**Background**

Shops that build pressure vessels and tanks turn the shells on rolls and weld their long and round seams with a submerged-arc head. They need a welding column and boom manipulator: a floor-standing machine that carries the head to the seam and moves it along at a steady speed. An operator stands by and steers by eye from a hand pendant.

**Goals**

- Carry a 200 kg head, taken at its mounting face. The head bolts on with four M10 on a circle of 80 mm.
- Boom stroke 4 m; lift stroke 4 m, starting with the boom's centre line no more than 1.5 m above the floor.
- Turn half a turn each way from the middle.
- Boom speed adjustable from 0.15 to 1.5 m/min; lift 1 m/min; turning up to 2.9 degrees a second.
- Over a full boom stroke the head may sink by no more than 20 mm, which its own slide makes up.
- If any part that holds the boom up fails, the boom may drop no more than 650 mm.

**Constraints**

- Height under 7 m; base within 2.7 x 2.3 m with everything that sticks out; mass under 4 t.
- It must stand unanchored with a factor of 1.5 against tipping, in any position with the full head.
- Supply: 380 V three-phase, 50 Hz, from a 16 A socket; connected load 1.8 kW.
- Indoors, in flux dust and near high welding currents.
- 60 machines a year. The maker is a steel fabricator with its own machine shop. This volume carries no moulds or dies. The ordinary mill takes only small work; long weldments must go on a portal mill.

## Design

## What 200 kg does at the end of the boom

With a 4 m stroke between the switches the head face runs from 0.91 to 4.91 m beside the column's centre, and to 4.93 at the hard stop. The boom weighs about 414 kg and its centre of gravity is then 2.11 m out. The moment is (200 x 4.93 + 414 x 2.11) x 9.81 = 18 kN m. It sizes rollers, column, slewing ring and base.

## One column, with the boom across its face

| Choice | Taken | Rejected, and why |
|---|---|---|
| Column | one box, 400 x 300 x 10, boom in front | two columns with the boom between: a second box adds 0.6 t (13,600 mm² x 5.6 m), most of what the 4 t limit leaves |
| Guides | vee rollers on outside rails | flat rollers: each holds one direction, so more are needed |
| Lift | two chains and a counterweight | screw: over 4 m of thread open to flux dust |
| Boom drive | rack and pinion | chain: over 4 m it stretches and surges at welding speed |

The price is that the boom hangs forward of the column rails: 614 kg x 9.81 x 0.265 m = 1.6 kN m, small beside 18.

## Keeping the head within 20 mm

The boom is a 200 x 240 x 8 tube with a rail on top and one below, I = 9.1e7 mm⁴. At full reach it sinks 3.1 mm under the head, 1.8 under its own weight and 1.1 from its slope between the rollers. The column and its rails (I = 3.9e8 mm⁴) tilt by 18e6 x 4,981 / (210,000 x 3.9e8) = 1.1 mrad at the top of the lift, or 5 mm at the head. Together that is 11 mm. A tube only 160 high would bring it to about 19 and leave almost nothing for ring, rollers and base.

## Eight rollers and four vees

Four rollers hold the boom, 870 apart, and four hold the carriage on the column, 780 apart. The worst boom roller takes (200 x 5.36 + 414 x 2.55) x 9.81 / 0.87 = 24.0 kN, or 17.0 kN on each 45° flank. With a flank 21 long and a contact radius of 63, the pressure is 680 MPa, and a little more on the flank that also keeps the boom from tilting forwards. The C45 rails are unhardened: normalised (yield 305 MPa), they bed in only up to about 2.3 x 305 = 700 MPa, which that flank reaches. A harder rail must be chosen before release. Each roller turns on two 32007 taper bearings on an eccentric shaft, which takes up play.

Long welds bow a box, and eccentrics can't follow a bow. The rails therefore go on as plain bars, 32 and 35 high. The weldment is straightened to 2 mm and stress-relieved, and the portal mill then cuts both vees in one setting, to 28 and 32. The rack strip is faced in the boom's setting. The column's foot is welded on after its rails are cut, so that the cutter can run out, and is then faced square to them.

## Holding the boom up

Carriage, boom and head weigh 864 kg. A counterweight of about 563 kg slides inside the column, so the sprockets hold 301 kg, or 3.0 kN, instead of 8.5. Two 16A-2 chains share the load through a yoke. If one breaks, the yoke lies on a lug and the other carries 8.5 kN against its 111 kN breaking load; the jerk after the yoke's 18 mm drop has still to be worked out.

If both go slack, a sprung pawl tips into the next of the holes in the column's face, 500 apart. The carriage stands on the pawl's slide through two crush tubes, 35 x 1.5. They should fold at 66 kN, after a first peak of 90. A fall of a full pitch gives 864 x 9.81 x 0.575 = 4.9 kJ, which takes 75 mm of tube. Whether the pawl can enter a 95 mm hole at 3.1 m/s, in 30 ms, isn't worked out yet.

The chains pull 8 mm off the pawl's pivot. Empty, that gives 6.5 kN x 8 mm = 52 N m against the springs' 39.

## Three drives

Roller drag is taken as 3 % of the flank loads.

| Axis | Needed | Available |
|---|---|---|
| Lift | 3.0 kN + 0.4 chains at the bottom + 2.0 drag | 1,400 N m / 69 mm = 20 kN, rated 18; cut off at 8 |
| Boom | 59 kN x 0.03 = 1.8 kN | 130 N m / 30 mm = 4.3 kN; reducer rated 140 N m |
| Slew | 0.2 kN m to speed up in 2 s, 0.2 for a floor 0.5° out of level, about 0.3 ring friction | 490 N m x 7 = 3.4 kN m, rated 3.0 |

- **Lift:** 0.75 kW, 600:1 double worm and a 17-tooth sprocket: 1,400 / 600 x 432 mm = 1.0 m/min. A brake holds it.
- **Boom:** 0.55 kW and a self-locking 180:1 reducer. From 5 to 52 Hz it runs at 0.15 to 1.5 m/min.
- **Slew:** 0.37 kW with a brake, 289:1, and an 18-tooth pinion on a ring of 126: 2.9°/s at 35 Hz. The inverter holds the motor to 110 % of its torque, which can still overload the reducer, as at the hard stop. The limit must come down to 65 %: 2.5 N m x 289 x 0.65 = 470 N m.

Gear play of 0.2 mm lets the head move 2.6 mm sideways. A hand screw clamps the turntable for welding, and a sensor then blocks the drive.

## A base that stands unanchored

The worst case is the boom pointing forwards, over an edge 750 mm from the slew axis. Head and boom tip with 0.2 x 4.18 + 0.414 x 1.36 = 1.40 t m. Base and column hold with 0.9 x 0.88 + 2.02 x 0.75 = 2.31 t m, a factor of 1.65. Two M20 anchors at the rear add to it.

The slewing ring's seat rests on eight bosses, which the portal mill faces to one level in the welded base.

## Pieces, materials and processes

| Pieces | Material | Process and what it asks |
|---|---|---|
| Base beams, boom tube | S235 | sawn box section, square ends |
| Decks, column back and sides, brackets | S235 | laser-cut flat plate |
| Column face, carriage plate | S355 | laser-cut; roller seats bored |
| Seat plate, turntable | S355 | laser-cut, ring seats milled |
| Pawl, slide | S355 | flame-cut thick plate, then machined |
| Rails | C45 | bright bar with stock for the portal mill |
| Rollers, pinions, sprockets | C45 | turned; grooves and teeth hardened |
| Rack | C45 | toothed square bar |
| Roller shafts, pawl pivot | 42CrMo4 | turned from heat-treated bar |
| Counterweight | S235 | flame-cut slabs on tie rods |
| Counterweight pads | acetal | cut from 20 mm sheet and drilled |
| Cabinet | DC01 | laser-cut and folded |

Bought: slewing ring 011.30.630, gearmotors, chains, bearings, seals, springs, switches and controls.

## Cables through a turning column

The supply enters at the rear beam, makes a slack turn inside the ring and rises to a cabinet on the column's back. A hanging loop feeds the carriage. A brush on the rack earths the boom, and the other main bodies have earth studs. Every travel has switches that block one direction, with hard stops behind them. The switches act 24 mm (boom) and 16 mm (lift) before each stop, so the stops stand 4,048 and 4,032 mm apart; at 4,000 both strokes would fall about 1 % short. The slew stop lies at 190°, before the supply cable winds up.

## Assembly and service

1. Weld base, carriage, column box and boom. Stress-relieve column box and boom and portal-mill their rails, then weld on and face the column's foot. Paint with the rails masked.
2. Bolt ring, seat and turntable to the base, then stand the column on them.
3. Lower counterweight and carriage in from the top.
4. Bolt on the top plate; fit hoist and chains.
5. Feed in the boom, set the eccentrics, fit the drives and controls, and test.

A bar through the column parks the counterweight at two side hatches, where its upper pads and chain ends are inspected. A deck hatch lets a torque wrench reach the inner ring bolts.

## Check against the brief

| Target | Verdict |
|---|---|
| 200 kg head, four M10 on 80 | not shown yet: the boom's section takes 27 MPa of 235, but its 8 mm wall must be worked out for 24 kN on a rail 41 mm off the web; load test to follow |
| Strokes 4 m and 4 m, lowest boom line 1.5 m | met: between the switches 4,048 - 2 x 24 = 4,000 mm (boom) and 4,032 - 2 x 16 = 4,000 mm (lift); boom line 1.28 m at the lower switch |
| Half a turn each way | met: switch at 181°, stop at 190° |
| Speeds | met: boom 0.15 to 1.5 m/min, lift 1.0, slew 2.9°/s |
| Head sinks 20 mm at most | to be tested: 11 mm worked, without ring, rollers and base |
| Drop 650 mm at most after any failure | missed: about 575 mm for lost chains if the pawl enters in time, but a failure inside the lift reducer is not caught, nor is a broken pawl pivot or roller shaft. For the shafts, the carriage needs brackets that catch the boom, and others that catch on the column's rails. A safety gear on the carriage, independent of hoist and pawl, must grip at overspeed a flat bar added along the column, as the vees give it nothing to clamp; its grip has to be worked out and drop-tested |
| Height, base | met: 6.35 m of 7; 2.44 x 2.08 m over lugs and tabs, of 2.7 x 2.3 |
| Mass under 4 t | about 3.2 t, estimated (the single masses used above add up to 3.3); to be weighed |
| Tipping factor 1.5 | met on estimated masses: 1.65, or 1.6 if the machine weighs only 3.2 t; to be confirmed by weighing |
| 1.8 kW from a 16 A socket | met on rated outputs: motors 1.67 kW, controls 0.1; the motors draw 4.7 A together. At 80 % efficiency they take 2.1 kW, so the buyer must say which power is meant |
| Flux dust, welding currents | to be tested: rollers and ring are sealed, but rails and rack lie open and need wipers; the head must bring an insulated mount |
| 60 a year without moulds or dies | met: no made piece is cast, moulded or stamped |

Weak spots; where no change is named, the buyer has yet to say if they will do:

- In the lowest 0.21 m of the lift no catch hole can be reached; the carriage lands on its stop unsoftened. The safety gear must slow it here too.
- A counterweight that loses both chains falls inside the closed column, with nothing to soften it. Its chains are short enough to leave 0.4 m free below it at full lift; hung 0.33 m lower it would have 0.1 m, too little for a buffer. A crushable buffer at the column's foot must take 563 kg x 9.81 x 4.5 m = 25 kJ; turntable and ring have to be checked for its force.
- Roller drag while lowering empty eats into the pawl's 13 N m margin; false trips must be tested for.
- Crush tubes and trip springs are renewed after every catch.
- The slew clamp holds about 500 N m, only 100 N at the head.
- With the boom drawn in, its tail stands 4.6 m out on the other side. It can crush someone there. The column turns only while its button on the pendant is held, and the operator must keep the tail in sight. That doesn't keep people out: a fence must close off the tail's side, with a gate switch that stops all drives, and its line has to be set out for each shop.
- No axis has an encoder.

Still open, as the model below has none of these changes: release waits for the safety gear and its bar, the counterweight's buffer, the tail's fence, the carriage's catch brackets, harder rails, wipers and the lower slew torque.

design.py (build123d, millimetres) builds the pieces and their assembly, and ends with product, the parts list, where each made piece names the folder of its shop programs. Its other words: bodies: what moves as one, the first standing still; joins: how the copies of a body hold; joints: a tree, each at 0 in the pose drawn; after: joints that move first; holds_by: the pair that keeps a setting, or hand, or load; stops: copies that meet at the end of a range; couples: gears, screws, belts and cables; followers: pushed along until they touch; springs: their two ends; cables: drawn only; order: each copy with the way it comes from, and how far; show: about six seconds of the product at work; pushed: stays until it is moved on; carries: the load of its use; yearly: how many are made in a year; spec: the ratings, loads, sizes and flows of such a product; drives: what moves each axis; tools: tool points with their payload; unit: two parts of one bought reducer or screw. Part 1 of 4:

FILE: design.py
"""Column and boom welding manipulator, 4 m x 4 m, for a head of 200 kg."""

import math

from build123d import *


# ---------------------------------------------------------------- base
BASE_W, BASE_FRONT = 2440, -750
BASE_BACK, DECK_SEAM = 1150, 700  # the deck is two plates
BEAM_W, BEAM_H = 100, 160
BEAM_WALL, DECK_T, DECK_HOLE, CAP_T = 8, 8, 760, 8
BEAM_L = BASE_W - 2 * BEAM_W
SIDE_L = BASE_BACK - BASE_FRONT - 2 * CAP_T
LUG_X, LUG_T, LUG_OUT, LUG_R, LUG_FOOT, LUG_EYE = 1105, 20, 55, 45, 124, 40
STITCHES, STITCH_PITCH, STITCH_L, STITCH_DEEP = 9, 275, 70, 6  # notches in the deck's edge, each filled by a weld
SEAT, SEAT_T, SEAT_BOLT = 1000, 25, 465
SEAT_HOLE, BUSH_D, BUSH_SUNK, BUSH_PROUD, BUSH_THREAD, BUSH_WELD = 610, 50, 4, 2, 40, 8
BUSH_L = BEAM_H + DECK_T + BUSH_PROUD - BUSH_SUNK
CROSS_L, TIE_ENDS = 2 * SEAT_BOLT - BEAM_W, (BASE_FRONT + BEAM_W, BASE_BACK - BEAM_W)
SEAT_BOLTS = [(i * SEAT_BOLT, j * SEAT_BOLT) for i in (-1, 0, 1) for j in (-1, 0, 1) if i or j]
FEED_X, FEED_Y, FEED_HOLE, BEAM_HOLE, INLET_PITCH, CONDUIT_L = 65, 180, 44, 25, 60, 715  # way of the supply cable
TAB_X, TAB_W, TAB_L, TAB_T = 900, 100, 90, 25  # for two M20 floor anchors
WRENCH_X, WRENCH_WINDOW, DECK_HATCH, DECK_HATCH_Y = -130, (130, 90), (300, 260), 880  # a torque wrench's way to the inner ring bolts
HATCH_R, HATCH_LAP, HATCH_EDGE, HATCH_T = 25, 22, 14, 4
FLAG_T, FLAG_R, FLAG_W, FLAG_GAP, FLAG_BAR, FLAG_HUMP = 20, 238, 36, 4, (40, 150), (200, 185)  # flag of the slew switch
SLEW_STOP, SLEW_PEG_R, SLEW_PEG_D, SLEW_PEG_L, SLEW_PEG_SLEEVE = 190, 215, 30, 35, 15  # degrees to the hard stop, and its peg
DOG_Z, DOG_W, DOG_L, DOG_T, DOG_TAIL, DOG_STOP_AT = 125, 44, 135, 30, 112, 75
DOG_PIVOT, DOG_PIVOT_L, DOG_HOLE = 20, 35, 20.25  # shoulder screw ISO 7379

# ---------------------------------------------------------------- slew; ring JB/T 2300 011.30.630
RING_H, RING_STEP, RING_MODULE, RING_TEETH, RING_SHIFT = 80, 10, 6, 126, 0.5
RING_OD, RING_BORE, RACE_D, BALL_D = 732, 528, 630, 30
OUTER_CIRCLE, INNER_CIRCLE, RING_BOLTS = 696, 564, 24
RING_PILOT, PILOT_PLAY, RING_SINK, RING_SINK_D = 3, 0.2, 17, 26  # each ring sits in a milled pilot
SOCKET_HOLE, SOCKET_ANGLE, GREASE_R, GREASE_ANGLE = 30, 70, 297, 82.5  # ways to the outer ring bolts and to the raceway
TABLE, TABLE_T = 790, 25
SLEW_TEETH, SLEW_FACE, SLEW_BACKLASH, SLEW_HUB, SLEW_HUB_L = 18, 42, 0.2, 70, 70
SLEW_Y = RING_MODULE * ((RING_TEETH + SLEW_TEETH) / 2 + RING_SHIFT)
SLEW_FLANGE, SLEW_CIRCLE, SLEW_SPIGOT, SLEW_FLANGE_T, SLEW_REDUCER_H = 260, 230, 200, 15, 300
BRACKET_W, BRACKET_T, BRACKET_FRONT, BRACKET_BACK, BRACKET_HOLE = 390, 20, 275, 570, 19
BRACKET_BOLTS = [(s * 168, y) for s in (-1, 1) for y in (302, 368)]
GUARD_W, GUARD_T, GUARD_H, GUARD_BACK, GUARD_TOE = 160, 3, 79, 513, 387
GUARD_NOTCH = (TABLE / 2 + 3 - GUARD_TOE, TABLE_T + 3)
LOCK_AT, LOCK_PITCH, LOCK_TURNS, LOCK_L, LOCK_PAD_D, LOCK_PAD_H = (-218, 350), 2.5, 5, 200, 40, 16
LOCK_DISC_D, LOCK_DISC_T, LOCK_GAP = 100, 4, 5
LOCK_SENSOR, LOCK_SENSOR_AT, LOCK_SENSOR_HOLES = (52, 30, 14), (-166, 335), [(16, -9), (16, 9)]
SHAFT_D, SHAFT_KEY, END_WASHER_D, END_WASHER_T = 45, 63, 60, 10
DECK_Z = BEAM_H + DECK_T
SEAT_Z = DECK_Z + BUSH_PROUD
SEAT_TOP = SEAT_Z + SEAT_T
RING_Z = SEAT_TOP - RING_PILOT
TABLE_Z = RING_Z + RING_H - RING_PILOT
FOOT_Z = TABLE_Z + TABLE_T
SLEW_PINION_Z = TABLE_Z - 4 - SLEW_FACE
SLEW_DRIVE_Z = FOOT_Z + BRACKET_T
LOCK_LIFT = LOCK_TURNS * LOCK_PITCH
LOCK_DISC_Z = SLEW_DRIVE_Z + LOCK_SENSOR[2] + LOCK_GAP + LOCK_LIFT
PEG_EDGE = (SLEW_PEG_R * math.sin(math.radians(SLEW_STOP - 180)) + SLEW_PEG_D / 2, TABLE_Z - SLEW_PEG_L - DOG_Z)
DOG_SWING = math.degrees(math.atan2(*PEG_EDGE) + math.asin(DOG_W / 2 / math.hypot(*PEG_EDGE)))
DOG_STOPS = [Vector(s * (DOG_W + SLEW_PEG_D) / 2, DOG_STOP_AT).rotate(Axis.Z, -s * DOG_SWING) + (0, DOG_Z) for s in (-1, 1)]

# ---------------------------------------------------------------- column
FOOT_W, FOOT_D, FOOT_T = 730, 540, 22
FOOT_BOLTS = [(x, s * 235) for s in (-1, 1) for x in (-330, -110, 110, 330)] + [(-330, 0), (330, 0)]
COLUMN_W, COLUMN_D, COLUMN_L = 400, 300, 5600
COLUMN_WALL = 10
FACE_L, LOWER_SIDE_L = COLUMN_L / 2, 2950  # each wall is two plates with staggered butts
CORNER_SEAM = 5  # the back leaves a rebate for its welds
SIDE_HATCH, SIDE_HATCH_Z, PARKING_HOLE, PARKING_Z = (300, 140), 1900, 32, 935  # a 30 bar parks the counterweight at the hatches
CATCH_D, CATCH_PITCH, CATCH_Z, CATCHES = 95, 500, 1375, 9
GUSSET_W, GUSSET_H, GUSSET_TOE, GUSSET_T = 88, 215, 72, 15
REAR_GUSSET_X = 170
RAIL_W, RAIL_LAND, COLUMN_RAIL_H, BOOM_RAIL_H = 40, 6, 28, 32
RAIL_BEVEL = (RAIL_W - RAIL_LAND) / 2
COLUMN_BAR_H, BOOM_BAR_H = 32, 35  # the rails as they are welded on, with stock for the portal mill
WELD_BOW = 2  # column box and boom are straightened to this over their length, both ways
TOP_W, TOP_D, TOP_T, TONGUE_W, TONGUE_Y = 500, 330, 20, 230, -240
RIB_X, RIB_W, RIB_H, RIB_T = 110, 76, 55, 10
TOP_LUG_L, TOP_LUG_W, TOP_LUG_T, TOP_LUG_Y, TOP_BOLT_PITCH = 100, 40, 30, 80, 56
TOP_BOLTS = [(i * (COLUMN_W + TOP_LUG_W) / 2, TOP_LUG_Y + j * TOP_BOLT_PITCH / 2) for i in (-1, 1) for j in (-1, 1)]
COLUMN_Z = FOOT_Z + FOOT_T
TOP_Z = COLUMN_Z + COLUMN_L
FACE_Y, BACK_Y, SIDE_X = -COLUMN_D / 2, COLUMN_D / 2, COLUMN_W / 2
COLUMN_RAIL_Y = FACE_Y + RAIL_W / 2

# ---------------------------------------------------------------- lift; chain ISO 606 16A-2
LIFT = 4032  # between the hard stops; the switches act 16 before each
CHAIN_X, CHAIN_PITCH, CHAIN_ROLLER, CHAIN_PIN, CHAIN_ROWS = 150, 25.4, 15.88, 7.94, 29.3
FRONT_LINKS = 171
REAR_LINKS = 15  # short, to leave room for a buffer below the counterweight
SPROCKET_TEETH, SPROCKET_OD, TOOTH_W, SPROCKET_NECK, SPROCKET_HUB, HUB_L = 17, 150, 14.6, 108, 80, 50
SPROCKET_R = CHAIN_PITCH / 2 / math.sin(math.pi / SPROCKET_TEETH)
SPROCKET_HALF = (CHAIN_ROWS + TOOTH_W) / 2
HOIST_Y, HOIST_FOOT_T, WORM_H, OUTPUT_H = -115, 30, 125, 260
LIFT_MOTOR_AT = (-110, 215, WORM_H + 80)
HOIST_BOLTS = [(i * 94, j * 100) for i in (-1, 1) for j in (-1, 1)]
HOIST_Z = TOP_Z + TOP_T
SPROCKET_Z = HOIST_Z + OUTPUT_H
CHAIN_Y, REAR_CHAIN_Y = HOIST_Y - SPROCKET_R, HOIST_Y + SPROCKET_R
BLOCK_W, BLOCK_D, BLOCK_L, BLOCK_PIN, BLOCK_SLOT, BLOCK_SLOT_L, BLOCK_HOLE = 50, 30, 85, 74, 8, 24, 8.1
CHAIN_END_Z = SPROCKET_Z - FRONT_LINKS * CHAIN_PITCH
ANCHOR_Z = SPROCKET_Z - (REAR_LINKS + 0.5) * CHAIN_PITCH - BLOCK_PIN
WEIGHT_W, WEIGHT_D, WEIGHT_Z, SLAB_T, SLABS, WEIGHT_END_T = 360, 236, 4790, 100, 8, 20
WEIGHT_TOP = WEIGHT_Z + SLABS * SLAB_T + 2 * WEIGHT_END_T
TIE_RODS = [(s * CHAIN_X, REAR_CHAIN_Y) for s in (-1, 1)]
PAD_W, PAD_D, PAD_T, PAD_PLAY = 70, 62, 20, 2  # the box is welded round spacers, and holds its bore to 1
PAD_X = SIDE_X - COLUMN_WALL - PAD_PLAY - PAD_W / 2
PAD_Y = BACK_Y - COLUMN_WALL - PAD_PLAY - PAD_D / 2
PAD_HOLES, SLEEVE_D, SLEEVE_FLANGE = [(-12, -12), (12, -12)], 11, 1.5
CORNERS = [(i, j) for j in (1, -1) for i in (-1, 1)]
PAD_SCREWS = [(i * (PAD_X + x), j * (PAD_Y + y)) for i, j in CORNERS for x, y in PAD_HOLES]

# ---------------------------------------------------------------- V rollers on taper bearings 32007
ROLLER_D, ROLLER_CAP_D, ROLLER_CAP_T = 104, 100, 6
GROOVE_R, GROOVE_ROOT, ROLLER_W, ROLLER_OUT, ECCENTRIC, CAP_CIRCLE = 34, 70, 72, 90, 2, 84
BEARING_BORE, BEARING_OD, BEARING_W, CUP_W, ROLLER_RIB, RIB_BORE = 35, 62, 18, 14, 16, 54
SEAL_BORE, SEAL_OD, SEAL_W, COLLAR_D, COLLAR_FLATS, FLATS_L, COLLAR_GAP = 45, 65, 8, 70, 60, 20, 3
SHAFT_SEAT, SHAFT_SEAT_L, SHAFT_TAIL, SHAFT_THREAD = 40, 27, 64, 30
NUT_D, NUT_FACE, NUT_H, TAB_WASHER_T = 52, 44, 8, 1.25  # lock nut KM7 and washer MB7
CAP_SPIGOT, CAP_RECESS_D, CAP_RECESS, TAB_SLOT, TAB_SLOT_R = 3, 58, 2, 8, 17
CUP_SEAT, CONE_SEAT = BEARING_OD - 0.045, BEARING_BORE - 0.02  # P7 for the cups, which turn; g6 for the cones, which the nut sets
BEARING_END = ROLLER_RIB / 2 + BEARING_W
COLLAR_Z = -ROLLER_W / 2 - COLLAR_GAP
SHAFT_NOSE = ROLLER_W / 2 + 1

# ---------------------------------------------------------------- carriage; heights from the boom's middle
BOOM_Z = 1264.6
CARRIAGE_W, CARRIAGE_H, CARRIAGE_CUT, WINDOW, WINDOW_CUT = 974, 880, 50, 502, 70
CREST_W, CREST_TOP, CREST_SLOT, EAR_TIP, EAR_OUT, EAR_H = 244, 553, 58, 147, 165, 42
EDGE_SCREW_Z = 235  # takes the bracket of the drag chain that comes with the head
CARRIAGE_T = 30
CARRIAGE_Y = COLUMN_RAIL_Y - ROLLER_OUT
CARRIAGE_FRONT = CARRIAGE_Y - CARRIAGE_T
BOOM_H, BOOM_ROLLER_X, COLUMN_ROLLER_Z = 240, 435, 390
COLUMN_ROLLER_X = SIDE_X + COLUMN_RAIL_H + RAIL_LAND / 2 + GROOVE_R
BOOM_ROLLER_Z = BOOM_H / 2 + BOOM_RAIL_H + RAIL_LAND / 2 + GROOVE_R
COLUMN_SEATS = [(i * COLUMN_ROLLER_X, j * (COLUMN_ROLLER_Z - ECCENTRIC)) for i, j in CORNERS]
BOOM_SEATS = [(i * (BOOM_ROLLER_X - ECCENTRIC), j * BOOM_ROLLER_Z) for i, j in CORNERS]
STRIKER_Z, STRIKER_W, STRIKER_T, STRIKER_X, STRIKER_BACK = 300, 145, 30, -SIDE_X - COLUMN_RAIL_H - 4, -7
LOOP_AT = (-350, -36)  # far enough out for the cable loop to pass the lower lift switch and its lever
LIFT_STOP_W, LIFT_STOP_L, LIFT_STOP_H, LIFT_STOP_Y = 40, 100, 55, -55
LIFT_STOP_PITCH, LIFT_STOP_GRIP, LIFT_STOP_SINK = 56, 20, 20
SWITCH_L, SWITCH_W, SWITCH_HEAD, SWITCH_H, SWITCH_HOLES = 118, 40, 36, 32, [(45, -15), (105, 15)]  # EN 50041: holes 30 x 60
LIFT_SWITCH_Y, LEVER_L, LEVER_ROLLER, LEVER_FREE, LEVER_PRESSED = 18, 38, 18, -30, 20  # the lever's degrees from level
SWITCH_PAD_L, SWITCH_PAD_W, SWITCH_PAD_T, SWITCH_PAD_X, SWITCH_NOTCH = 100, 50, 45, 32, 72  # under the slew switch
ROD_D, ROD_L, ROD_OUT, ROD_SLOT, ROD_SWING = 3, 104, 50, (142, 18), 55  # its lever reaches down into the ring
LEVER_SHAFT = [(14, 15, 25), (8, 25, 42), (18, 42, 56)]
ROD_Y = BACK_Y + SWITCH_PAD_T + ROD_OUT
STRIKER_ENDS = [(BOOM_Z + STRIKER_Z, -1), (BOOM_Z + STRIKER_Z + STRIKER_T + LIFT, 1)]
LIFT_STOP_SCREWS = [(LIFT_STOP_Y, z + (s * LIFT_STOP_L + k * LIFT_STOP_PITCH) / 2) for z, s in STRIKER_ENDS for k in (-1, 1)]
SWITCH_LEAD = (SWITCH_HEAD - LEVER_ROLLER) / 2 + LEVER_L * math.sin(math.radians(LEVER_PRESSED))
LIFT_SWITCH_Z = [(z - s * SWITCH_LEAD, s) for z, s in STRIKER_ENDS]
LIFT_SWITCH_SCREWS = [(LIFT_SWITCH_Y + s * y, z + s * x) for z, s in LIFT_SWITCH_Z for x, y in SWITCH_HOLES]
JUNCTION_AT, JUNCTION_PITCH = (-360, 40), 120
JUNCTION_SCREWS = [(JUNCTION_AT[0] + s * JUNCTION_PITCH / 2, JUNCTION_AT[1]) for s in (-1, 1)]

# ---------------------------------------------------------------- chain yoke and fall arrester; heights from the boom's middle
HANGER_D, HANGER_RISE = 40, 62
HANGER_HOLE, HANGER_RELIEF, HANGER_LAND = 25, 27, 16
FORK_D, FORK_SLOT, CLEVIS_PIN, CLEVIS_PIN_L, CLEVIS_HOLE = 40, 26, 16, 46, 16.25
CLIP_GROOVE, CLIP_D, CLIP_T, CLIP_AT = 12, 23, 1.3, 42  # DIN 6799
YOKE_T, YOKE_H, YOKE_L, YOKE_RISE, PIVOT_OFFSET = 25, 45, 380, 62, 8
TRUNNION_D, TRUNNION_ROOT, TRUNNION_FILLET, KEEPER_D, KEEPER_L, KEEPER_X = 24, 123, 2, 5, 36, 184
PIVOT_HOLE, PIVOT_D, COTTER_D, COTTER_X = 25, 24.9, 8, 42
PAWL_T, PAWL_R, PAWL_HUB, PAWL_PAD, FORK_ROOT, FORK_R, FORK_TOP, PAWL_NOSE = 40, 146, 20, 20, 28, 8, 86, 24
TRIP, SOLE_DOWN, SOLE_L, SOLE_R, SOLE_STOCK = 16, 115, 20, CATCH_D / 2 - 0.5, 2
SLIDE_T, SLIDE_BAR, SLIDE_GAP, CHEEK_W, CHEEK_RISE = 60, 40, 2, 32, 25
CRUSH_D, CRUSH_WALL, CRUSH_L, CRUSH_X, POCKET_D, POCKET, BUFFER_W, BUFFER_H = 35, 1.5, 144, 85, 36, 4, 46, 40
SLACK_D, SLACK_L, SLACK_OUT, SLACK_PROUD = 12, 62, 18, 4  # slack chain sensor
SLACK_LAP, SLACK_STEP = 4, 16  # the pawl's foot ends in a step, this far past the sensor's axis and this high
SPRING_X, EYE_T, EYE_H, PEG_D, PEG_L = 16, 10, 16, 8, 48
PEG_HOLE, PEG_GROOVE, PEG_GROOVE_W, SPRING_WIRE, SPRING_OD = 8.1, 6, 4, 3, 20
YOKE_Z = CHAIN_END_Z - HANGER_RISE - BOOM_Z
PIVOT_Y, PIVOT_Z = CHAIN_Y + PIVOT_OFFSET, YOKE_Z - YOKE_RISE
TO_COLUMN, TO_CARRIAGE = FACE_Y - PIVOT_Y, CARRIAGE_Y - PIVOT_Y
CHEEK_X = PAWL_T / 2 + SLIDE_GAP
PIVOT_L = 2 * (CHEEK_X + CHEEK_W)
BAR_Z = PIVOT_Z - PAWL_R - 2 * SLIDE_GAP
BUFFER_Z = BAR_Z + CRUSH_L - 2 * POCKET
YOKE_STOP = (YOKE_Z - BUFFER_Z - BUFFER_H, CRUSH_X + BUFFER_W / 2)
YOKE_TILT = math.degrees(math.atan2(*YOKE_STOP) - math.asin(YOKE_H / 2 / math.hypot(*YOKE_STOP)))
UPPER_PEG = Vector(0, CARRIAGE_Y - EYE_H, BOOM_Z + PIVOT_Z + FORK_TOP)
LOWER_PEG = Vector(0, CARRIAGE_FRONT + 10, BOOM_Z + CARRIAGE_H / 2 + EYE_H)
SPRING_L = (UPPER_PEG - LOWER_PEG).length

# ---------------------------------------------------------------- boom
BOOM_IN, BOOM_OUT = -1368, 2680  # at the hard stops; the sensors act 24 before each
BOOM_LEFT, BOOM_RIGHT, RAIL_RIGHT, END_T = -3245, 1995, 1863, 12
BOOM_D, BOOM_WALL, BOOM_GAP = 200, 8, 45
BOOM_BACK = CARRIAGE_FRONT - BOOM_GAP
BOOM_Y, BOOM_RAIL_Y = BOOM_BACK - BOOM_D / 2, CARRIAGE_FRONT - ROLLER_OUT
STUB, STUB_L, STUB_FLANGE, HEAD_T = 100, 215, 160, 15
STUB_WALL, STUB_BOLT, HEAD_CIRCLE = 6, 63, 80
STUB_BOLTS = [(i * STUB_BOLT, j * STUB_BOLT) for i, j in CORNERS]
STUB_X = BOOM_RIGHT + 2 * END_T
TIP_X = STUB_X + STUB_L + HEAD_T
RACK_MODULE, RACK_SIZE, RACK_TEETH = 3, 30, 440
PINION_TEETH, PINION_FACE, PINION_BORE, PINION_BACKLASH, PINION_X, PINION_Z = 20, 32, 25, 0.25, 325, -60
PINION_WASHER_D, PINION_WASHER_T, PINION_HOLE, PINION_KEY = 35, 6, 72, 28
PINION_R, RACK_PITCH = RACK_MODULE * PINION_TEETH / 2, math.pi * RACK_MODULE
RACK_L, RACK_Z = RACK_TEETH * RACK_PITCH, PINION_Z + PINION_R
RACK_END = PINION_X + 150 * RACK_PITCH
RACK_HOLES = [(RACK_L / 2 + k * 290, 16) for k in range(-7, 8)]
RACK_SCREWS = [(RACK_END - x, RACK_Z + y) for x, y in RACK_HOLES]
STRIP_W, STRIP_T, STRIP_LEFT, STRIP_RIGHT, STRIP_Z = 50, 12, -2422, 1753, RACK_SCREWS[0][1]
STRIP_BAR_T = 15  # the strip as it is welded on, with stock for the portal mill
RACK_TOP = RACK_Z + RACK_SIZE - RACK_MODULE
BRUSH_X, BRUSH_H, BRUSH_HOLES = 310, 66, [(-24, 55), (24, 55)]
PINION_Y = BOOM_BACK + STRIP_T + 2
ADAPTER_T, ADAPTER_BOLTS, REDUCER_BOLT = 20, [(-53, 88), (-53, -88), (125, 50), (125, -50)], 53
REDUCER_SCREWS = [(i * REDUCER_BOLT, j * REDUCER_BOLT) for i, j in CORNERS]
REDUCER_Y = CARRIAGE_Y + ADAPTER_T
BOOM_MOTOR_AT, BOOM_WORM_AT = (63, 165, -130), (63, 0, -82)
BOOM_STOP_T, BOOM_STOP_L, BOOM_STOP_H, BOOM_STOP_Z, NOSE_L, NOSE_H = 30, 70, 70, 70, 45, 26
STOP_PITCH, STOP_GRIP, STOP_SINK, SENSOR_D, SENSOR_GAP = 36, 12, 15, 18, 4
BOOM_STOPS = [-BOOM_OUT - (CARRIAGE_W + BOOM_STOP_L) / 2, -BOOM_IN + (CARRIAGE_W + BOOM_STOP_L) / 2]
BOOM_STOP_SCREWS = [(x + k * STOP_PITCH / 2, BOOM_STOP_Z) for x in BOOM_STOPS for k in (-1, 1)]
SENSOR_HOLES = [(s * 466, BOOM_STOP_Z) for s in (-1, 1)]

# ---------------------------------------------------------------- controls on the column's back
CABINET_W, CABINET_H, CABINET_D, CABINET_Z, SHEET, CABINET_LIP = 380, 720, 200, 1550, 2, 24
PANEL_W, PANEL_H, SPACER_D, SPACER_L, GASKET_T, GASKET_SET = 320, 680, 20, 8, 3, 2
PANEL_BOLTS = [(i * 130, j * 322) for i, j in CORNERS]
DOOR_SCREWS = [(i * 176, y) for i in (-1, 1) for y in (-330, 0, 330)]
BUTTON_Y, BUTTON_OUT, BUTTON_HOLE = (290, 210, 140), 150, 22.5  # IEC 60947-5-1, in the side wall
VENT, VENT_FRAME, VENT_PROUD, VENT_DEEP, VENT_Y = 92, 116, 6, 16, (-280, 280)  # the inverters' air comes in low and leaves high
HOOK_L, HOOK_H, HOOK_T, HOOK_Y, PENDANT_EYE, COIL_R = 112, 12, 3, (270, -60), 174, 140
DIN_L, DIN_H, DIN_ROWS = 310, 7.5, (250, 85, -80, -215)  # EN 60715
DIN_SCREWS = [(s * 130, y) for y in DIN_ROWS for s in (-1, 1)]
GLAND_X, GLAND_THREADS, GLAND_OUT, CLINCH_HOLE = (-135, -45, 45, 135), (20, 25, 20, 25), 60, 6.4
CLEAT_X, CLEAT_Z, CLEAT_PITCH, CLEAT_H, LOOP_CLEAT = -90, (2400, 3400, 4450, 5500), 76, 22, (95, 3550)
CLEAT_SCREWS = [(CLEAT_X + s * CLEAT_PITCH / 2, z) for z in CLEAT_Z for s in (-1, 1)]
LOOP_CLEAT_SCREWS = [(LOOP_CLEAT[0] + s * CLEAT_PITCH / 2, LOOP_CLEAT[1]) for s in (-1, 1)]
CARRIAGE_CLEATS = [(s * 200, -WINDOW / 2 - 50) for s in (-1, 1)]
CARRIAGE_CLEAT_SCREWS = [(x, z + s * CLEAT_PITCH / 2) for x, z in CARRIAGE_CLEATS for s in (-1, 1)]
PANEL_OUT = 2 * SHEET + SPACER_L
DOOR_OUT = CABINET_D + GASKET_SET

# ---------------------------------------------------------------- motors: across, long, flange; what turns in the gearmotors: (diameter, from, to)
SLEW_FRAME, LIFT_FRAME, BOOM_FRAME = (140, 260, 160), (160, 260, 200), (156, 250, 160)
ROTOR_SHAFT = 20
SLEW_INPUT = [(ROTOR_SHAFT, -165, 0), (60, -70, -40)]  # with the first stage's eccentric
LIFT_INPUT = [(ROTOR_SHAFT, -195, 0), (31, -140, -80)]  # with the first worm
BOOM_INPUT = [(ROTOR_SHAFT, -35, 0), (23, -55, -35)]  # with the helical pinion
LIFT_WORM = [(35, -135, 268), (49, -50, 50), (128, 201, 229)]  # main worm and first wheel
BOOM_WORM = [(20, -65, 145), (25, -28, 28), (72, 110, 130)]  # worm and helical wheel

# ---------------------------------------------------------------- standard sizes
PITCH = {5: 0.8, 6: 1, 8: 1.25, 10: 1.5, 12: 1.75, 16: 2, 20: 2.5}
FINE = {18: 1, 25: 1.5}  # sensors and cable glands
CLEAR = {5: 5.5, 6: 6.6, 8: 9, 10: 11, 12: 13.5, 16: 17.5, 20: 22}
HEX_HEAD = {8: (13, 5.3), 10: (16, 6.4), 16: (24, 10), 20: (30, 12.5)}
CAP_HEAD = {5: (8.5, 4), 8: (13, 6), 12: (18, 10), 16: (24, 14), 20: (30, 17)}
KEY = {45: (14, 9, 5.5, 3.8), 25: (8, 7, 4, 3.3)}  # DIN 6885: width, height, depth in shaft, depth in hub

UP, DOWN, FRONT, BACK, LEFT, RIGHT = (0, 0, 1), (0, 0, -1), (0, -1, 0), (0, 1, 0), (-1, 0, 0), (1, 0, 0)
ACROSS = {UP: RIGHT, DOWN: RIGHT, FRONT: RIGHT, BACK: LEFT, RIGHT: BACK, LEFT: FRONT}
CUT = Mode.SUBTRACT
STANDING = (Align.CENTER, Align.MIN)


# ================================================================ features
def at(x, y, z, up=UP, across=None):
    """A place whose z points along up; on upright faces its y points to the sky."""
    return Plane((x, y, z), x_dir=across or ACROSS[up], z_dir=up).location


def polar(r, degrees):
    return r * math.cos(math.radians(degrees)), r * math.sin(math.radians(degrees))


def circle_of(d, count, start=0):
    return [polar(d / 2, start + 360 * k / count) for k in range(count)]


def holes(d, points):
    with Locations(*points):
        Circle(d / 2, mode=CUT)


def field(x0, x1, y0, y1, mode=Mode.ADD):
    with Locations(((x0 + x1) / 2, (y0 + y1) / 2)):
        Rectangle(abs(x1 - x0), abs(y1 - y0), mode=mode)


def hatch_screws(size):
    return [(i * (size[0] / 2 + HATCH_LAP - HATCH_EDGE), j * (size[1] / 2 + HATCH_LAP - HATCH_EDGE)) for i, j in CORNERS]


def hatch(size, x, y):
    """An opening, and the tapped holes for its cover."""
    with Locations((x, y)):
        RectangleRounded(*size, HATCH_R, mode=CUT)
    holes(8, [(x + dx, y + dy) for dx, dy in hatch_screws(size)])


def hatch_cover(size):
    with BuildPart() as p:
        with BuildSketch():
            RectangleRounded(size[0] + 2 * HATCH_LAP, size[1] + 2 * HATCH_LAP, HATCH_EDGE)
            holes(CLEAR[8], hatch_screws(size))
        extrude(amount=HATCH_T)
    return p.part


def block(x0, x1, y0, y1, z0, z1, r=0, mode=Mode.ADD):
    """A box, its edges along z rounded by r."""
    with BuildSketch(Plane.XY.offset(min(z0, z1))) as outline:
        field(x0, x1, y0, y1)
        if r:
            fillet(outline.vertices(), r)
    extrude(outline.sketch, abs(z1 - z0), mode=mode)


def boss(d, start, way, length, mode=Mode.ADD):
    with Locations(at(*start, way)):
        Cylinder(d / 2, length, align=(Align.CENTER, Align.CENTER, Align.MIN), mode=mode)


def bore(d, start, way, length):
    boss(d, start, way, length, CUT)


def blind_thread(d, start, way, depth):
    """Tapped to depth, and drilled three pitches further."""
    bore(d, start, way, depth)
    bore(d - PITCH[d], start, way, depth + 3 * PITCH[d])


def countersink(d, points, z):
    with Locations(*[(x, y, z) for x, y in points]):
        CounterSinkHole(CLEAR[d] / 2, 1.12 * d, counter_sink_angle=90)


def hexagon(flats, z0, z1, mode=Mode.ADD):
    with BuildSketch(Plane.XY.offset(z0)) as outline:
        RegularPolygon(flats / 2, 6, major_radius=False)
    extrude(outline.sketch, z1 - z0, mode=mode)


def turned(profile, x=0, mode=Mode.ADD):
    """Revolves points (diameter, z) about an upright axis through x."""
    with BuildSketch(Plane.XZ) as section:
        Polygon(*[(x + d / 2, z) for d, z in profile], align=None)
    revolve(section.sketch, Axis((x, 0, 0), UP), mode=mode)


def box_section(w, h, wall, x0, x1):
    with BuildSketch(Plane.YZ.offset(x0)) as section:
        RectangleRounded(w, h, 2 * wall)
        RectangleRounded(w - 2 * wall, h - 2 * wall, wall, mode=CUT)
    extrude(section.sketch, x1 - x0)


def hub_keyway(d, z0, z1):
    w, _, _, depth = KEY[d]
    block(0, d / 2 + depth, -w / 2, w / 2, z0, z1, mode=CUT)


def shaft_keyway(d, z, length):
    w, h, depth, _ = KEY[d]
    with BuildSketch(Plane((d / 2 - depth, 0, z), x_dir=UP, z_dir=RIGHT)) as slot:
        SlotOverall(length, w)
    extrude(slot.sketch, h, mode=CUT)


def gear_outline(module, teeth, backlash=0, shift=0, addendum=1):
    """Involute teeth of 20 degrees, one of them on +x."""
    pitch_r, pressure = module * teeth / 2, math.radians(20)
    base, root, tip = pitch_r * math.cos(pressure), pitch_r + (shift - 1.25) * module, pitch_r + (shift + addendum) * module
    thickness = module * (math.pi / 2 + 2 * shift * math.tan(pressure)) - backlash

    def half(r):
        roll = math.acos(min(base / r, 1))
        return math.degrees(thickness / (2 * pitch_r) + math.tan(pressure) - pressure - math.tan(roll) + roll)

    low, step = max(base, root), 360 / teeth
    radii = [low + (tip - low) * (k / 4) ** 1.5 for k in range(5)]
    corner = 0.5 * module * (root < base)  # the root radius that the hob leaves on a pinion
    foot = half(root) + math.degrees(math.asin(corner / (root + corner)))
    with BuildLine() as tooth:
        for s in (-1, 1):
            flank = [polar(r, s * half(r)) for r in radii]
            if root < base:
                neck = polar(math.sqrt(root * (root + 2 * corner)), s * half(root))
                RadiusArc(neck, polar(root, s * foot), s * corner)
                Line(neck, flank[0])
                ThreePointArc(*flank[:3])
                ThreePointArc(*flank[2:])
            else:
                ThreePointArc(*flank[::2])
        ThreePointArc(polar(tip, -half(tip)), (tip, 0), polar(tip, half(tip)))
        ThreePointArc(polar(root, foot), polar(root, step / 2), polar(root, step - foot))
    return Face(Wire([e.rotate(Axis.Z, k * step) for k in range(teeth) for e in tooth.edges()]))


# ================================================================ base
def make_side_beam():
    with BuildPart() as p:
        box_section(BEAM_W, BEAM_H, BEAM_WALL, -SIDE_L / 2, SIDE_L / 2)
    return p.part


def make_front_beam():
    with BuildPart() as p:
        box_section(BEAM_W, BEAM_H, BEAM_WALL, -BEAM_L / 2, BEAM_L / 2)
    return p.part


def make_rear_beam():
    with BuildPart() as p:
        box_section(BEAM_W, BEAM_H, BEAM_WALL, -BEAM_L / 2, BEAM_L / 2)
        bore(BEAM_HOLE, (FEED_X, BEAM_W / 2, 0), FRONT, BEAM_W)
        for i, j in CORNERS:
            bore(5, (FEED_X + i * INLET_PITCH / 2, BEAM_W / 2, j * INLET_PITCH / 2), FRONT, BEAM_WALL)
    return p.part


def make_cross_beam():
    with BuildPart() as p:
        box_section(BEAM_W, BEAM_H, BEAM_WALL, -CROSS_L / 2, CROSS_L / 2)
        bore(BEAM_HOLE, (FEED_X, BEAM_W / 2, 0), FRONT, BEAM_W)
        bore(BUSH_D, (0, 0, BEAM_H / 2), DOWN, BEAM_H)
        with BuildSketch(Plane.XZ):
            with Locations((WRENCH_X, 0)):
                RectangleRounded(*WRENCH_WINDOW, HATCH_R)
        extrude(amount=BEAM_W / 2, both=True, mode=CUT)
    return p.part


def make_tie_beam():
    with BuildPart() as p:
        box_section(BEAM_W, BEAM_H, BEAM_WALL, *TIE_ENDS)
        for k in (-1, 0, 1):
            bore(BUSH_D, (k * SEAT_BOLT, 0, BEAM_H / 2), DOWN, BEAM_H)
    return p.part


def make_beam_cap():
    with BuildPart() as p:
        with BuildSketch():
            RectangleRounded(BEAM_W, BEAM_H, 2 * BEAM_WALL)
        extrude(amount=CAP_T)
    return p.part


def make_tapped_boss():
    """Welded to both walls of its beam. The seat plate is clamped on its faced end, so the bolt's preload passes through no weld."""
    with BuildPart() as p:
        boss(BUSH_D, (0, 0, 0), UP, BUSH_L)
        blind_thread(20, (0, 0, BUSH_L), DOWN, BUSH_THREAD)
    return p.part


def make_lifting_lug():
    with BuildPart() as p:
        with BuildSketch():
            with BuildLine():
                Polyline((LUG_OUT, LUG_R), (0, LUG_FOOT / 2), (0, -LUG_FOOT / 2), (LUG_OUT, -LUG_R))
                ThreePointArc((LUG_OUT, -LUG_R), (LUG_OUT + LUG_R - 10, 0), (LUG_OUT, LUG_R))
            make_face()
            holes(LUG_EYE, [(LUG_OUT - 10, 0)])
        extrude(amount=LUG_T)
    return p.part


def make_anchor_tab():
    with BuildPart() as p:
        with BuildSketch() as s:
            Rectangle(TAB_W, TAB_L, align=STANDING)
            fillet(s.vertices().group_by(Axis.Y)[-1], 25)
            holes(CLEAR[20], [(0, TAB_L - 38)])
        extrude(amount=TAB_T)
    return p.part


def make_deck():
    with BuildPart() as p:
        with BuildSketch():
            field(-BASE_W / 2, BASE_W / 2, BASE_FRONT, DECK_SEAM)
            holes(DECK_HOLE, [(0, 0)])
            holes(BUSH_D + 2 * BUSH_WELD, SEAT_BOLTS)
            with Locations((0, BASE_FRONT)):
                with GridLocations(STITCH_PITCH, 0, STITCHES, 1):
                    SlotOverall(STITCH_L, 2 * STITCH_DEEP, mode=CUT)
        extrude(amount=DECK_T)
    return p.part


def make_rear_deck():
    with BuildPart() as p:
        with BuildSketch():
            field(-BASE_W / 2, BASE_W / 2, 0, BASE_BACK - DECK_SEAM)
            hatch(DECK_HATCH, WRENCH_X, DECK_HATCH_Y - DECK_SEAM)
        extrude(amount=DECK_T)
    return p.part


def make_deck_cover():
    return hatch_cover(DECK_HATCH)


def make_slew_flag():
    """A bar between the tie beams, y = 0 on the floor: its post works the slew switch, and it carries the dog."""
    with BuildPart() as p:
        with BuildSketch() as s:
            field(-CROSS_L / 2, CROSS_L / 2, *FLAG_BAR)
            field(-FLAG_HUMP[0] / 2, FLAG_HUMP[0] / 2, FLAG_BAR[0], FLAG_HUMP[1])
            field(-FLAG_W / 2, FLAG_W / 2, FLAG_BAR[0], TABLE_Z - FLAG_GAP)
            fillet(s.vertices().filter_by(lambda v: abs(v.X) < FLAG_HUMP[0]), 2)
            holes(16, [(0, DOG_Z)])
            holes(20, DOG_STOPS)
        extrude(amount=FLAG_T)
    return p.part


def make_slew_dog():
    """Its heavy tail keeps it upright. The turntable's peg lays it over against a screw head, and so stops 10 degrees past half a turn."""
    with BuildPart() as p:
        with BuildSketch() as s:
            with BuildLine():
                Polyline(polar(DOG_TAIL, -45), (DOG_W / 2, 0), (DOG_W / 2, DOG_L), (-DOG_W / 2, DOG_L), (-DOG_W / 2, 0), polar(DOG_TAIL, -135))
                ThreePointArc(*[polar(DOG_TAIL, a) for a in (-135, -90, -45)])
            make_face()
            fillet(s.vertices(), 6)
            holes(DOG_HOLE, [(0, 0)])
        extrude(amount=DOG_T)
    return p.part


def make_dog_pivot():
    with BuildPart() as p:
        turned([(0, -27), (16, -27), (16, 0), (DOG_PIVOT, 0), (DOG_PIVOT, DOG_PIVOT_L), (30, DOG_PIVOT_L), (30, DOG_PIVOT_L + 14),
                (0, DOG_PIVOT_L + 14)])
        hexagon(10, DOG_PIVOT_L + 6, DOG_PIVOT_L + 14, CUT)
    return p.part


# ================================================================ slew
SOCKET_AT, GREASE_AT = polar(OUTER_CIRCLE / 2, SOCKET_ANGLE), polar(GREASE_R, GREASE_ANGLE)
OUTER_SEAT, INNER_SEAT = (SEAT_HOLE, RING_OD + PILOT_PLAY), (RING_BORE - PILOT_PLAY, RACE_D)


def make_seat_plate():
    with BuildPart() as p:
        with BuildSketch():
            RectangleRounded(SEAT, SEAT, 5)
            holes(SEAT_HOLE, [(0, 0)])
            holes(CLEAR[20], SEAT_BOLTS)
            holes(16, circle_of(OUTER_CIRCLE, RING_BOLTS))
        extrude(amount=SEAT_T)
        bore(OUTER_SEAT[1], (0, 0, SEAT_T), DOWN, RING_PILOT)
    return p.part


def make_slewing_ring_outer():
    with BuildPart() as p:
        boss(RING_OD, (0, 0, 0), UP, RING_STEP)
        teeth = gear_outline(RING_MODULE, RING_TEETH, shift=RING_SHIFT, addendum=0.9)
        extrude(Pos(0, 0, RING_STEP) * teeth, RING_H - 2 * RING_STEP, dir=UP)
        bore(RACE_D + 4, (0, 0, 0), UP, RING_H)
        with Locations((0, 0, RING_H / 2)):
            Torus(RACE_D / 2, BALL_D / 2 + 0.1, mode=CUT)
        with Locations(*[(x, y, RING_H - RING_STEP) for x, y in circle_of(OUTER_CIRCLE, RING_BOLTS)]):
            CounterBoreHole(CLEAR[16] / 2, RING_SINK_D / 2, RING_SINK)
    return p.part


def make_slewing_ring_inner():
    with BuildPart() as p:
        with BuildSketch(Plane.XY.offset(RING_STEP)):
            Circle(RACE_D / 2 - 2)
            holes(RING_BORE, [(0, 0)])
            holes(CLEAR[16], circle_of(INNER_CIRCLE, RING_BOLTS))
        extrude(amount=RING_H - RING_STEP)
        with Locations((0, 0, RING_H / 2)):
            Torus(RACE_D / 2, BALL_D / 2)  # the row of balls
        bore(5, (*GREASE_AT, RING_H), DOWN, RING_H / 2)  # grease way
    return p.part


def make_turntable():
    """As it turns, its socket hole comes over each outer ring bolt."""
    with BuildPart() as p:
        with BuildSketch():
            RectangleRounded(TABLE, TABLE, 5)
            holes(16, circle_of(INNER_CIRCLE, RING_BOLTS) + BRACKET_BOLTS)
            holes(20, FOOT_BOLTS + [LOCK_AT, (0, SLEW_PEG_R)])
            with Locations((0, ROD_Y)):
                SlotOverall(*ROD_SLOT, mode=CUT)
            holes(FEED_HOLE, [(FEED_X, FEED_Y)])
            holes(SOCKET_HOLE, [SOCKET_AT])
            holes(5, [GREASE_AT])
        extrude(amount=TABLE_T)
        with BuildSketch():
            Circle(INNER_SEAT[1] / 2)
            holes(INNER_SEAT[0], [(0, 0)])
        extrude(amount=RING_PILOT, mode=CUT)
        bore(6, (*GREASE_AT, TABLE_T), DOWN, 8)
    return p.part


def make_slew_bracket():
    """Its wide bolt holes set the backlash, at the ring's marked high tooth."""
    with BuildPart() as p:
        with BuildSketch() as s:
            field(-BRACKET_W / 2, BRACKET_W / 2, BRACKET_FRONT - SLEW_Y, BRACKET_BACK - SLEW_Y)
            chamfer(s.vertices().group_by(Axis.Y)[-1], 100)
            holes(SLEW_SPIGOT + 0.4, [(0, 0)])
            holes(10, circle_of(SLEW_CIRCLE, 6))
            holes(BRACKET_HOLE, [(x, y - SLEW_Y) for x, y in BRACKET_BOLTS])
            holes(SOCKET_HOLE, [(SOCKET_AT[0], SOCKET_AT[1] - SLEW_Y)])
            holes(5, [(LOCK_SENSOR_AT[0] + x, LOCK_SENSOR_AT[1] + y - SLEW_Y) for x, y in LOCK_SENSOR_HOLES])
            with Locations((GREASE_AT[0], BRACKET_FRONT - SLEW_Y)):
                SlotCenterToCenter(2 * (GREASE_AT[1] - BRACKET_FRONT), 24, 90, mode=CUT)  # room for the grease gun
        extrude(amount=BRACKET_T)
    return p.part


def make_pinion_guard():
    """Lies on its back; y = 0 is the edge that is welded under the bracket."""
    with BuildPart() as p:
        with BuildSketch(Plane.XZ):
            with Locations((0, GUARD_W)):
                RectangleRounded(GUARD_W, 2 * GUARD_W, 2 * GUARD_T)
                RectangleRounded(GUARD_W - 2 * GUARD_T, 2 * (GUARD_W - GUARD_T), GUARD_T, mode=CUT)
            field(-GUARD_W, GUARD_W, GUARD_BACK - GUARD_TOE, 2 * GUARD_W, CUT)
        extrude(amount=GUARD_H)
        block(-GUARD_W, GUARD_W, -GUARD_NOTCH[1], 0, GUARD_BACK - GUARD_TOE - GUARD_NOTCH[0], GUARD_W, mode=CUT)
    return p.part


def make_slew_reducer():
    """Two-stage cycloidal reducer, upright on its flange."""
    with BuildPart() as p:
        turned([(0, -5), (SLEW_SPIGOT, -5), (SLEW_SPIGOT, 0), (SLEW_FLANGE, 0), (SLEW_FLANGE, SLEW_FLANGE_T), (140, SLEW_FLANGE_T),
                (150, 90),
                (196, 115), (196, 175), (130, 190), (130, 215), (168, 225), (168, 268), (130, 278), (130, 288), (160, 290),
                (160, SLEW_REDUCER_H), (0, SLEW_REDUCER_H)])
        turned([(0, -5), (55.1, -5), (55.1, 119.95), (130, 119.95), (130, 150.05), (0, 150.05)], mode=CUT)
        for x, y in circle_of(SLEW_CIRCLE, 6):
            bore(CLEAR[10], (x, y, 0), UP, SLEW_FLANGE_T)
        boss(22, (0, 90, 145), BACK, 20)  # oil gauge
        spindle(SLEW_INPUT, (0, 0, SLEW_REDUCER_H), mode=CUT)
    return p.part


def make_slew_shaft():
    end = SLEW_PINION_Z - SLEW_DRIVE_Z
    with BuildPart() as p:
        turned([(0, end + 1), (SHAFT_D - 2, end + 1), (SHAFT_D, end + 2), (SHAFT_D, end + SLEW_HUB_L), (55, end + SLEW_HUB_L), (55, 120),
                (128, 120), (128, 150), (0, 150)])
        shaft_keyway(SHAFT_D, end + SLEW_HUB_L / 2, SHAFT_KEY)
        bore(10, (0, 0, end), UP, 26)
        spindle(SLEW_INPUT, (0, 0, SLEW_REDUCER_H), mode=CUT)
    return p.part


def make_slew_pinion():
    with BuildPart() as p:
        extrude(gear_outline(RING_MODULE, SLEW_TEETH, SLEW_BACKLASH), SLEW_FACE, dir=UP)
        boss(SLEW_HUB, (0, 0, 0), UP, SLEW_HUB_L)
        turned([(0, 0), *hub_bore(SHAFT_D, 0, SLEW_HUB_L), (0, SLEW_HUB_L)], mode=CUT)
        hub_keyway(SHAFT_D, 0, SLEW_HUB_L)
    return p.part


def hub_bore(d, z0, z1):
    """An H7 bore with a lead-in at each end."""
    return [(d + 2, z0), (d, z0 + 1), (d, z1 - 1), (d + 2, z1)]


def make_slew_lock_screw():
    """At 30 N m by hand its pad presses on the seat plate with 8 kN: that holds 500 N m, and takes out the gears' play for welding."""
    with BuildPart() as p:
        turned([(0, 6), (15.5, 6), (15.5, 10), (14.4, 10.5), (14.4, 13), (15.5, 13.5), (15.5, LOCK_PAD_H + 2), (20, LOCK_PAD_H + 4),
                (20, LOCK_L), (32, LOCK_L), (32, LOCK_L + 28), (0, LOCK_L + 28)])
        boss(16, (0, -70, LOCK_L + 14), BACK, 140)
    return p.part


def make_lock_pad():
    """A wire ring in its bore snaps into the groove of the screw's point."""
    with BuildPart() as p:
        turned([(0, 0), (LOCK_PAD_D, 0), (LOCK_PAD_D, 9), (28, LOCK_PAD_H), (15.6, LOCK_PAD_H), (15.6, 12.5), (14.6, 12), (14.6, 11),
                (15.6, 10.5), (15.6, 6), (0, 6)])
    return p.part


def make_lock_disc():
    """It sinks with the lock screw onto a sensor, which then bars the slew drive."""
    with BuildPart() as p:
        with BuildSketch():
            Circle(LOCK_DISC_D / 2)
            holes(21, [(0, 0)])
        extrude(amount=LOCK_DISC_T)
    return p.part

def make_lock_sensor():
    length, width, height = LOCK_SENSOR
    with BuildPart() as p:
        block(-length / 2, length / 2, -width / 2, width / 2, 0, height, 3)
        boss(8, (length / 2 - 8, -width / 2, height / 2), FRONT, 6)
        for x, y in LOCK_SENSOR_HOLES:
            bore(CLEAR[5], (x, y, 0), UP, height)
    return p.part


def end_washer(d, t, screw):
    with BuildPart() as p:
        turned([(0, 0), (d, 0), (d, t - 1), (d - 2, t), (0, t)])
        countersink(screw, [(0, 0)], t)
    return p.part


def make_shaft_end_cap():
    return end_washer(END_WASHER_D, END_WASHER_T, 10)


def make_pinion_end_cap():
    return end_washer(PINION_WASHER_D, PINION_WASHER_T, 6)


def spindle(steps, through=(0, 0, 0), way=UP, mode=Mode.ADD):
    """A stepped shaft, or the room that it turns in."""
    play = 0.1 * (mode == CUT)
    for d, start, end in steps:
        boss(d + play, Vector(through) + Vector(way) * (start - play / 2), way, end - start + play, mode)


def make_spindle(steps):
    with BuildPart() as p:
        spindle(steps)
    return p.part


def rotor(d, length, _, brake=True):
    """Shaft, squirrel cage, fan and brake disc"""
    return [(ROTOR_SHAFT, 0, length - 20), (d / 2, 35, length - 125), (d - 50, length - 42, length - 20),
            *[(95, length - 85, length - 77)] * brake]


def make_motor(d, length, flange, brake=True):
    """IEC flange motor along z: ribbed frame, terminal box on +x, and a cowl over fan and brake."""
    cowl = 0.62 * length
    with BuildPart() as p:
        boss(d, (0, 0, cowl), UP, length - cowl)
        fillet(p.edges().sort_by(Axis.Z)[-1], 28)
        turned([(0, 0), (flange, 0), (flange, 11), (d - 40, 14), (d - 24, 28), (d - 24, cowl), (0, cowl)])
        with BuildSketch(Plane.XY.offset(30)):
            with PolarLocations(d / 2 - 9, 24):
                Rectangle(14, 4)
        extrude(amount=cowl - 30)
        block(d / 2 - 25, d / 2 + 42, -42, 42, 30, 114, 6)
        boss(26, (d / 2 + 20, 42, 72), BACK, 20)
        with BuildSketch(Plane.XY.offset(length)):
            with GridLocations(13, 13, 6, 6):
                Rectangle(9, 9)
        extrude(amount=-22, mode=CUT)
        spindle(rotor(d, length, flange, brake), mode=CUT)
    return p.part


# ================================================================ column
def make_foot_plate():
    with BuildPart() as p:
        with BuildSketch():
            RectangleRounded(FOOT_W, FOOT_D, 5)
            RectangleRounded(COLUMN_W - 2 * COLUMN_WALL + 2, COLUMN_D - 2 * COLUMN_WALL + 2, 4, mode=CUT)  # for the inner weld
            holes(CLEAR[20], FOOT_BOLTS)
            holes(25, [(FEED_X, FEED_Y)])
            with Locations((0, BACK_Y + SWITCH_PAD_T - 4)):
                RectangleRounded(SWITCH_NOTCH, FOOT_D, 10, align=STANDING, mode=CUT)
        extrude(amount=FOOT_T)
    return p.part


def on_wall(points, bottom, length):
    """Those of the points (across, height) that fall on a wall plate, which lies with its length along x."""
    return [(z - bottom, across) for across, z in points if 0 < z - bottom < length]


def column_back(bottom):
    with BuildPart() as p:
        with BuildSketch():
            field(0, FACE_L, CORNER_SEAM - SIDE_X, SIDE_X - CORNER_SEAM)
            holes(5, on_wall(CLEAT_SCREWS, bottom, FACE_L))
            if bottom == COLUMN_Z:
                holes(8, [(CABINET_Z + y - bottom, x) for x, y in PANEL_BOLTS])
        extrude(amount=COLUMN_WALL)
    return p.part


def make_lower_column_back():
    return column_back(COLUMN_Z)


def make_upper_column_back():
    return column_back(COLUMN_Z + FACE_L)


def column_side(bottom, length):
    """Left and right are alike."""
    with BuildPart() as p:
        with BuildSketch():
            field(0, length, FACE_Y + COLUMN_WALL, BACK_Y - COLUMN_WALL)
            holes(5, on_wall(LIFT_SWITCH_SCREWS + LOOP_CLEAT_SCREWS, bottom, length))
            holes(12, on_wall(LIFT_STOP_SCREWS, bottom, length))
            if bottom == COLUMN_Z:
                hatch(SIDE_HATCH, SIDE_HATCH_Z - bottom, 0)
                holes(PARKING_HOLE, [(PARKING_Z - bottom, 0)])
        extrude(amount=COLUMN_WALL)
    return p.part


def make_lower_column_side():
    return column_side(COLUMN_Z, LOWER_SIDE_L)


def make_upper_column_side():
    return column_side(COLUMN_Z + LOWER_SIDE_L, COLUMN_L - LOWER_SIDE_L)


def make_column_cover():
    return hatch_cover(SIDE_HATCH)


def column_face(bottom):
    heights = [CATCH_Z + k * CATCH_PITCH - bottom for k in range(CATCHES)]
    with BuildPart() as p:
        with BuildSketch():
            field(0, FACE_L, -SIDE_X, SIDE_X)
            holes(CATCH_D, [(h, 0) for h in heights if 0 < h < FACE_L])
        extrude(amount=COLUMN_WALL)
    return p.part


def make_lower_column_face():
    return column_face(COLUMN_Z)


def make_upper_column_face():
    return column_face(COLUMN_Z + FACE_L)


def vee_rail(height, length):
    """Welded on as a plain, taller bar. The weldment is straightened and stress-relieved;
    only then are the lands and vees of both its rails cut, in one setting of the portal mill."""
    with BuildPart() as p:
        with BuildSketch(Plane.YZ) as s:
            Rectangle(RAIL_W, height, align=STANDING)
            chamfer(s.vertices().group_by(Axis.Y)[-1], RAIL_BEVEL)
        extrude(amount=length)
    return p.part


def make_column_rail():
    return vee_rail(COLUMN_RAIL_H, COLUMN_L)


def make_gusset():
    with BuildPart() as p:
        with BuildSketch():
            Polygon((12, 0), (GUSSET_W, 0), (GUSSET_W, GUSSET_TOE), (6, GUSSET_H), (0, GUSSET_H), (0, 12), align=None)
        extrude(amount=GUSSET_T)
    return p.part


def make_tongue_rib():
    with BuildPart() as p:
        with BuildSketch():
            Polygon((0, 0), (0, -RIB_H), (6, -RIB_H), (RIB_W, -8), (RIB_W, 0), align=None)
        extrude(amount=RIB_T)
    return p.part


def make_switch_pad():
    with BuildPart() as p:
        block(SWITCH_PAD_X, SWITCH_PAD_X + SWITCH_PAD_L, -SWITCH_PAD_W / 2, SWITCH_PAD_W / 2, 0, SWITCH_PAD_T)
        for x, y in SWITCH_HOLES:
            blind_thread(5, (x, y, SWITCH_PAD_T), DOWN, 11)
    return p.part


def make_top_lug():
    with BuildPart() as p:
        with BuildSketch():
            Rectangle(TOP_LUG_L, TOP_LUG_W)
            holes(16, [(s * TOP_BOLT_PITCH / 2, 0) for s in (-1, 1)])
        extrude(amount=TOP_LUG_T)
    return p.part


def make_top_plate():
    """It bears on the walls and is bolted, so that carriage and counterweight go in and come out at the top."""
    with BuildPart() as p:
        with BuildSketch() as s:
            Rectangle(TOP_W, TOP_D)
            field(-TONGUE_W / 2, TONGUE_W / 2, TONGUE_Y, 0)
            fillet(s.vertices(), 4)
            with Locations(*TIE_RODS):
                RectangleRounded(74, 40, 6, mode=CUT)  # chain ways
            holes(16, [(x, HOIST_Y + y) for x, y in HOIST_BOLTS])
            holes(CLEAR[16], TOP_BOLTS)
        extrude(amount=TOP_T)
    return p.part


def make_lift_stop():
    with BuildPart() as p:
        with BuildSketch():
            Rectangle(LIFT_STOP_L, LIFT_STOP_W)
        extrude(amount=LIFT_STOP_H)
        with Locations(*[(s * LIFT_STOP_PITCH / 2, 0, LIFT_STOP_H) for s in (-1, 1)]):
            CounterBoreHole(CLEAR[12] / 2, LIFT_STOP_SINK / 2, LIFT_STOP_H - LIFT_STOP_GRIP)
    return p.part


def make_boom_stop():
    """Its nose runs under the sensor 24 before the block meets the carriage."""
    with BuildPart() as p:
        with BuildSketch():
            Rectangle(BOOM_STOP_L, BOOM_STOP_H, align=STANDING)
            field(0, BOOM_STOP_L / 2 + NOSE_L, 0, NOSE_H)
        extrude(amount=BOOM_STOP_T)
        with Locations(*[at(s * STOP_PITCH / 2, BOOM_STOP_H, BOOM_STOP_T / 2, BACK) for s in (-1, 1)]):
            CounterBoreHole(CLEAR[8] / 2, STOP_SINK / 2, BOOM_STOP_H - STOP_GRIP)
    return p.part
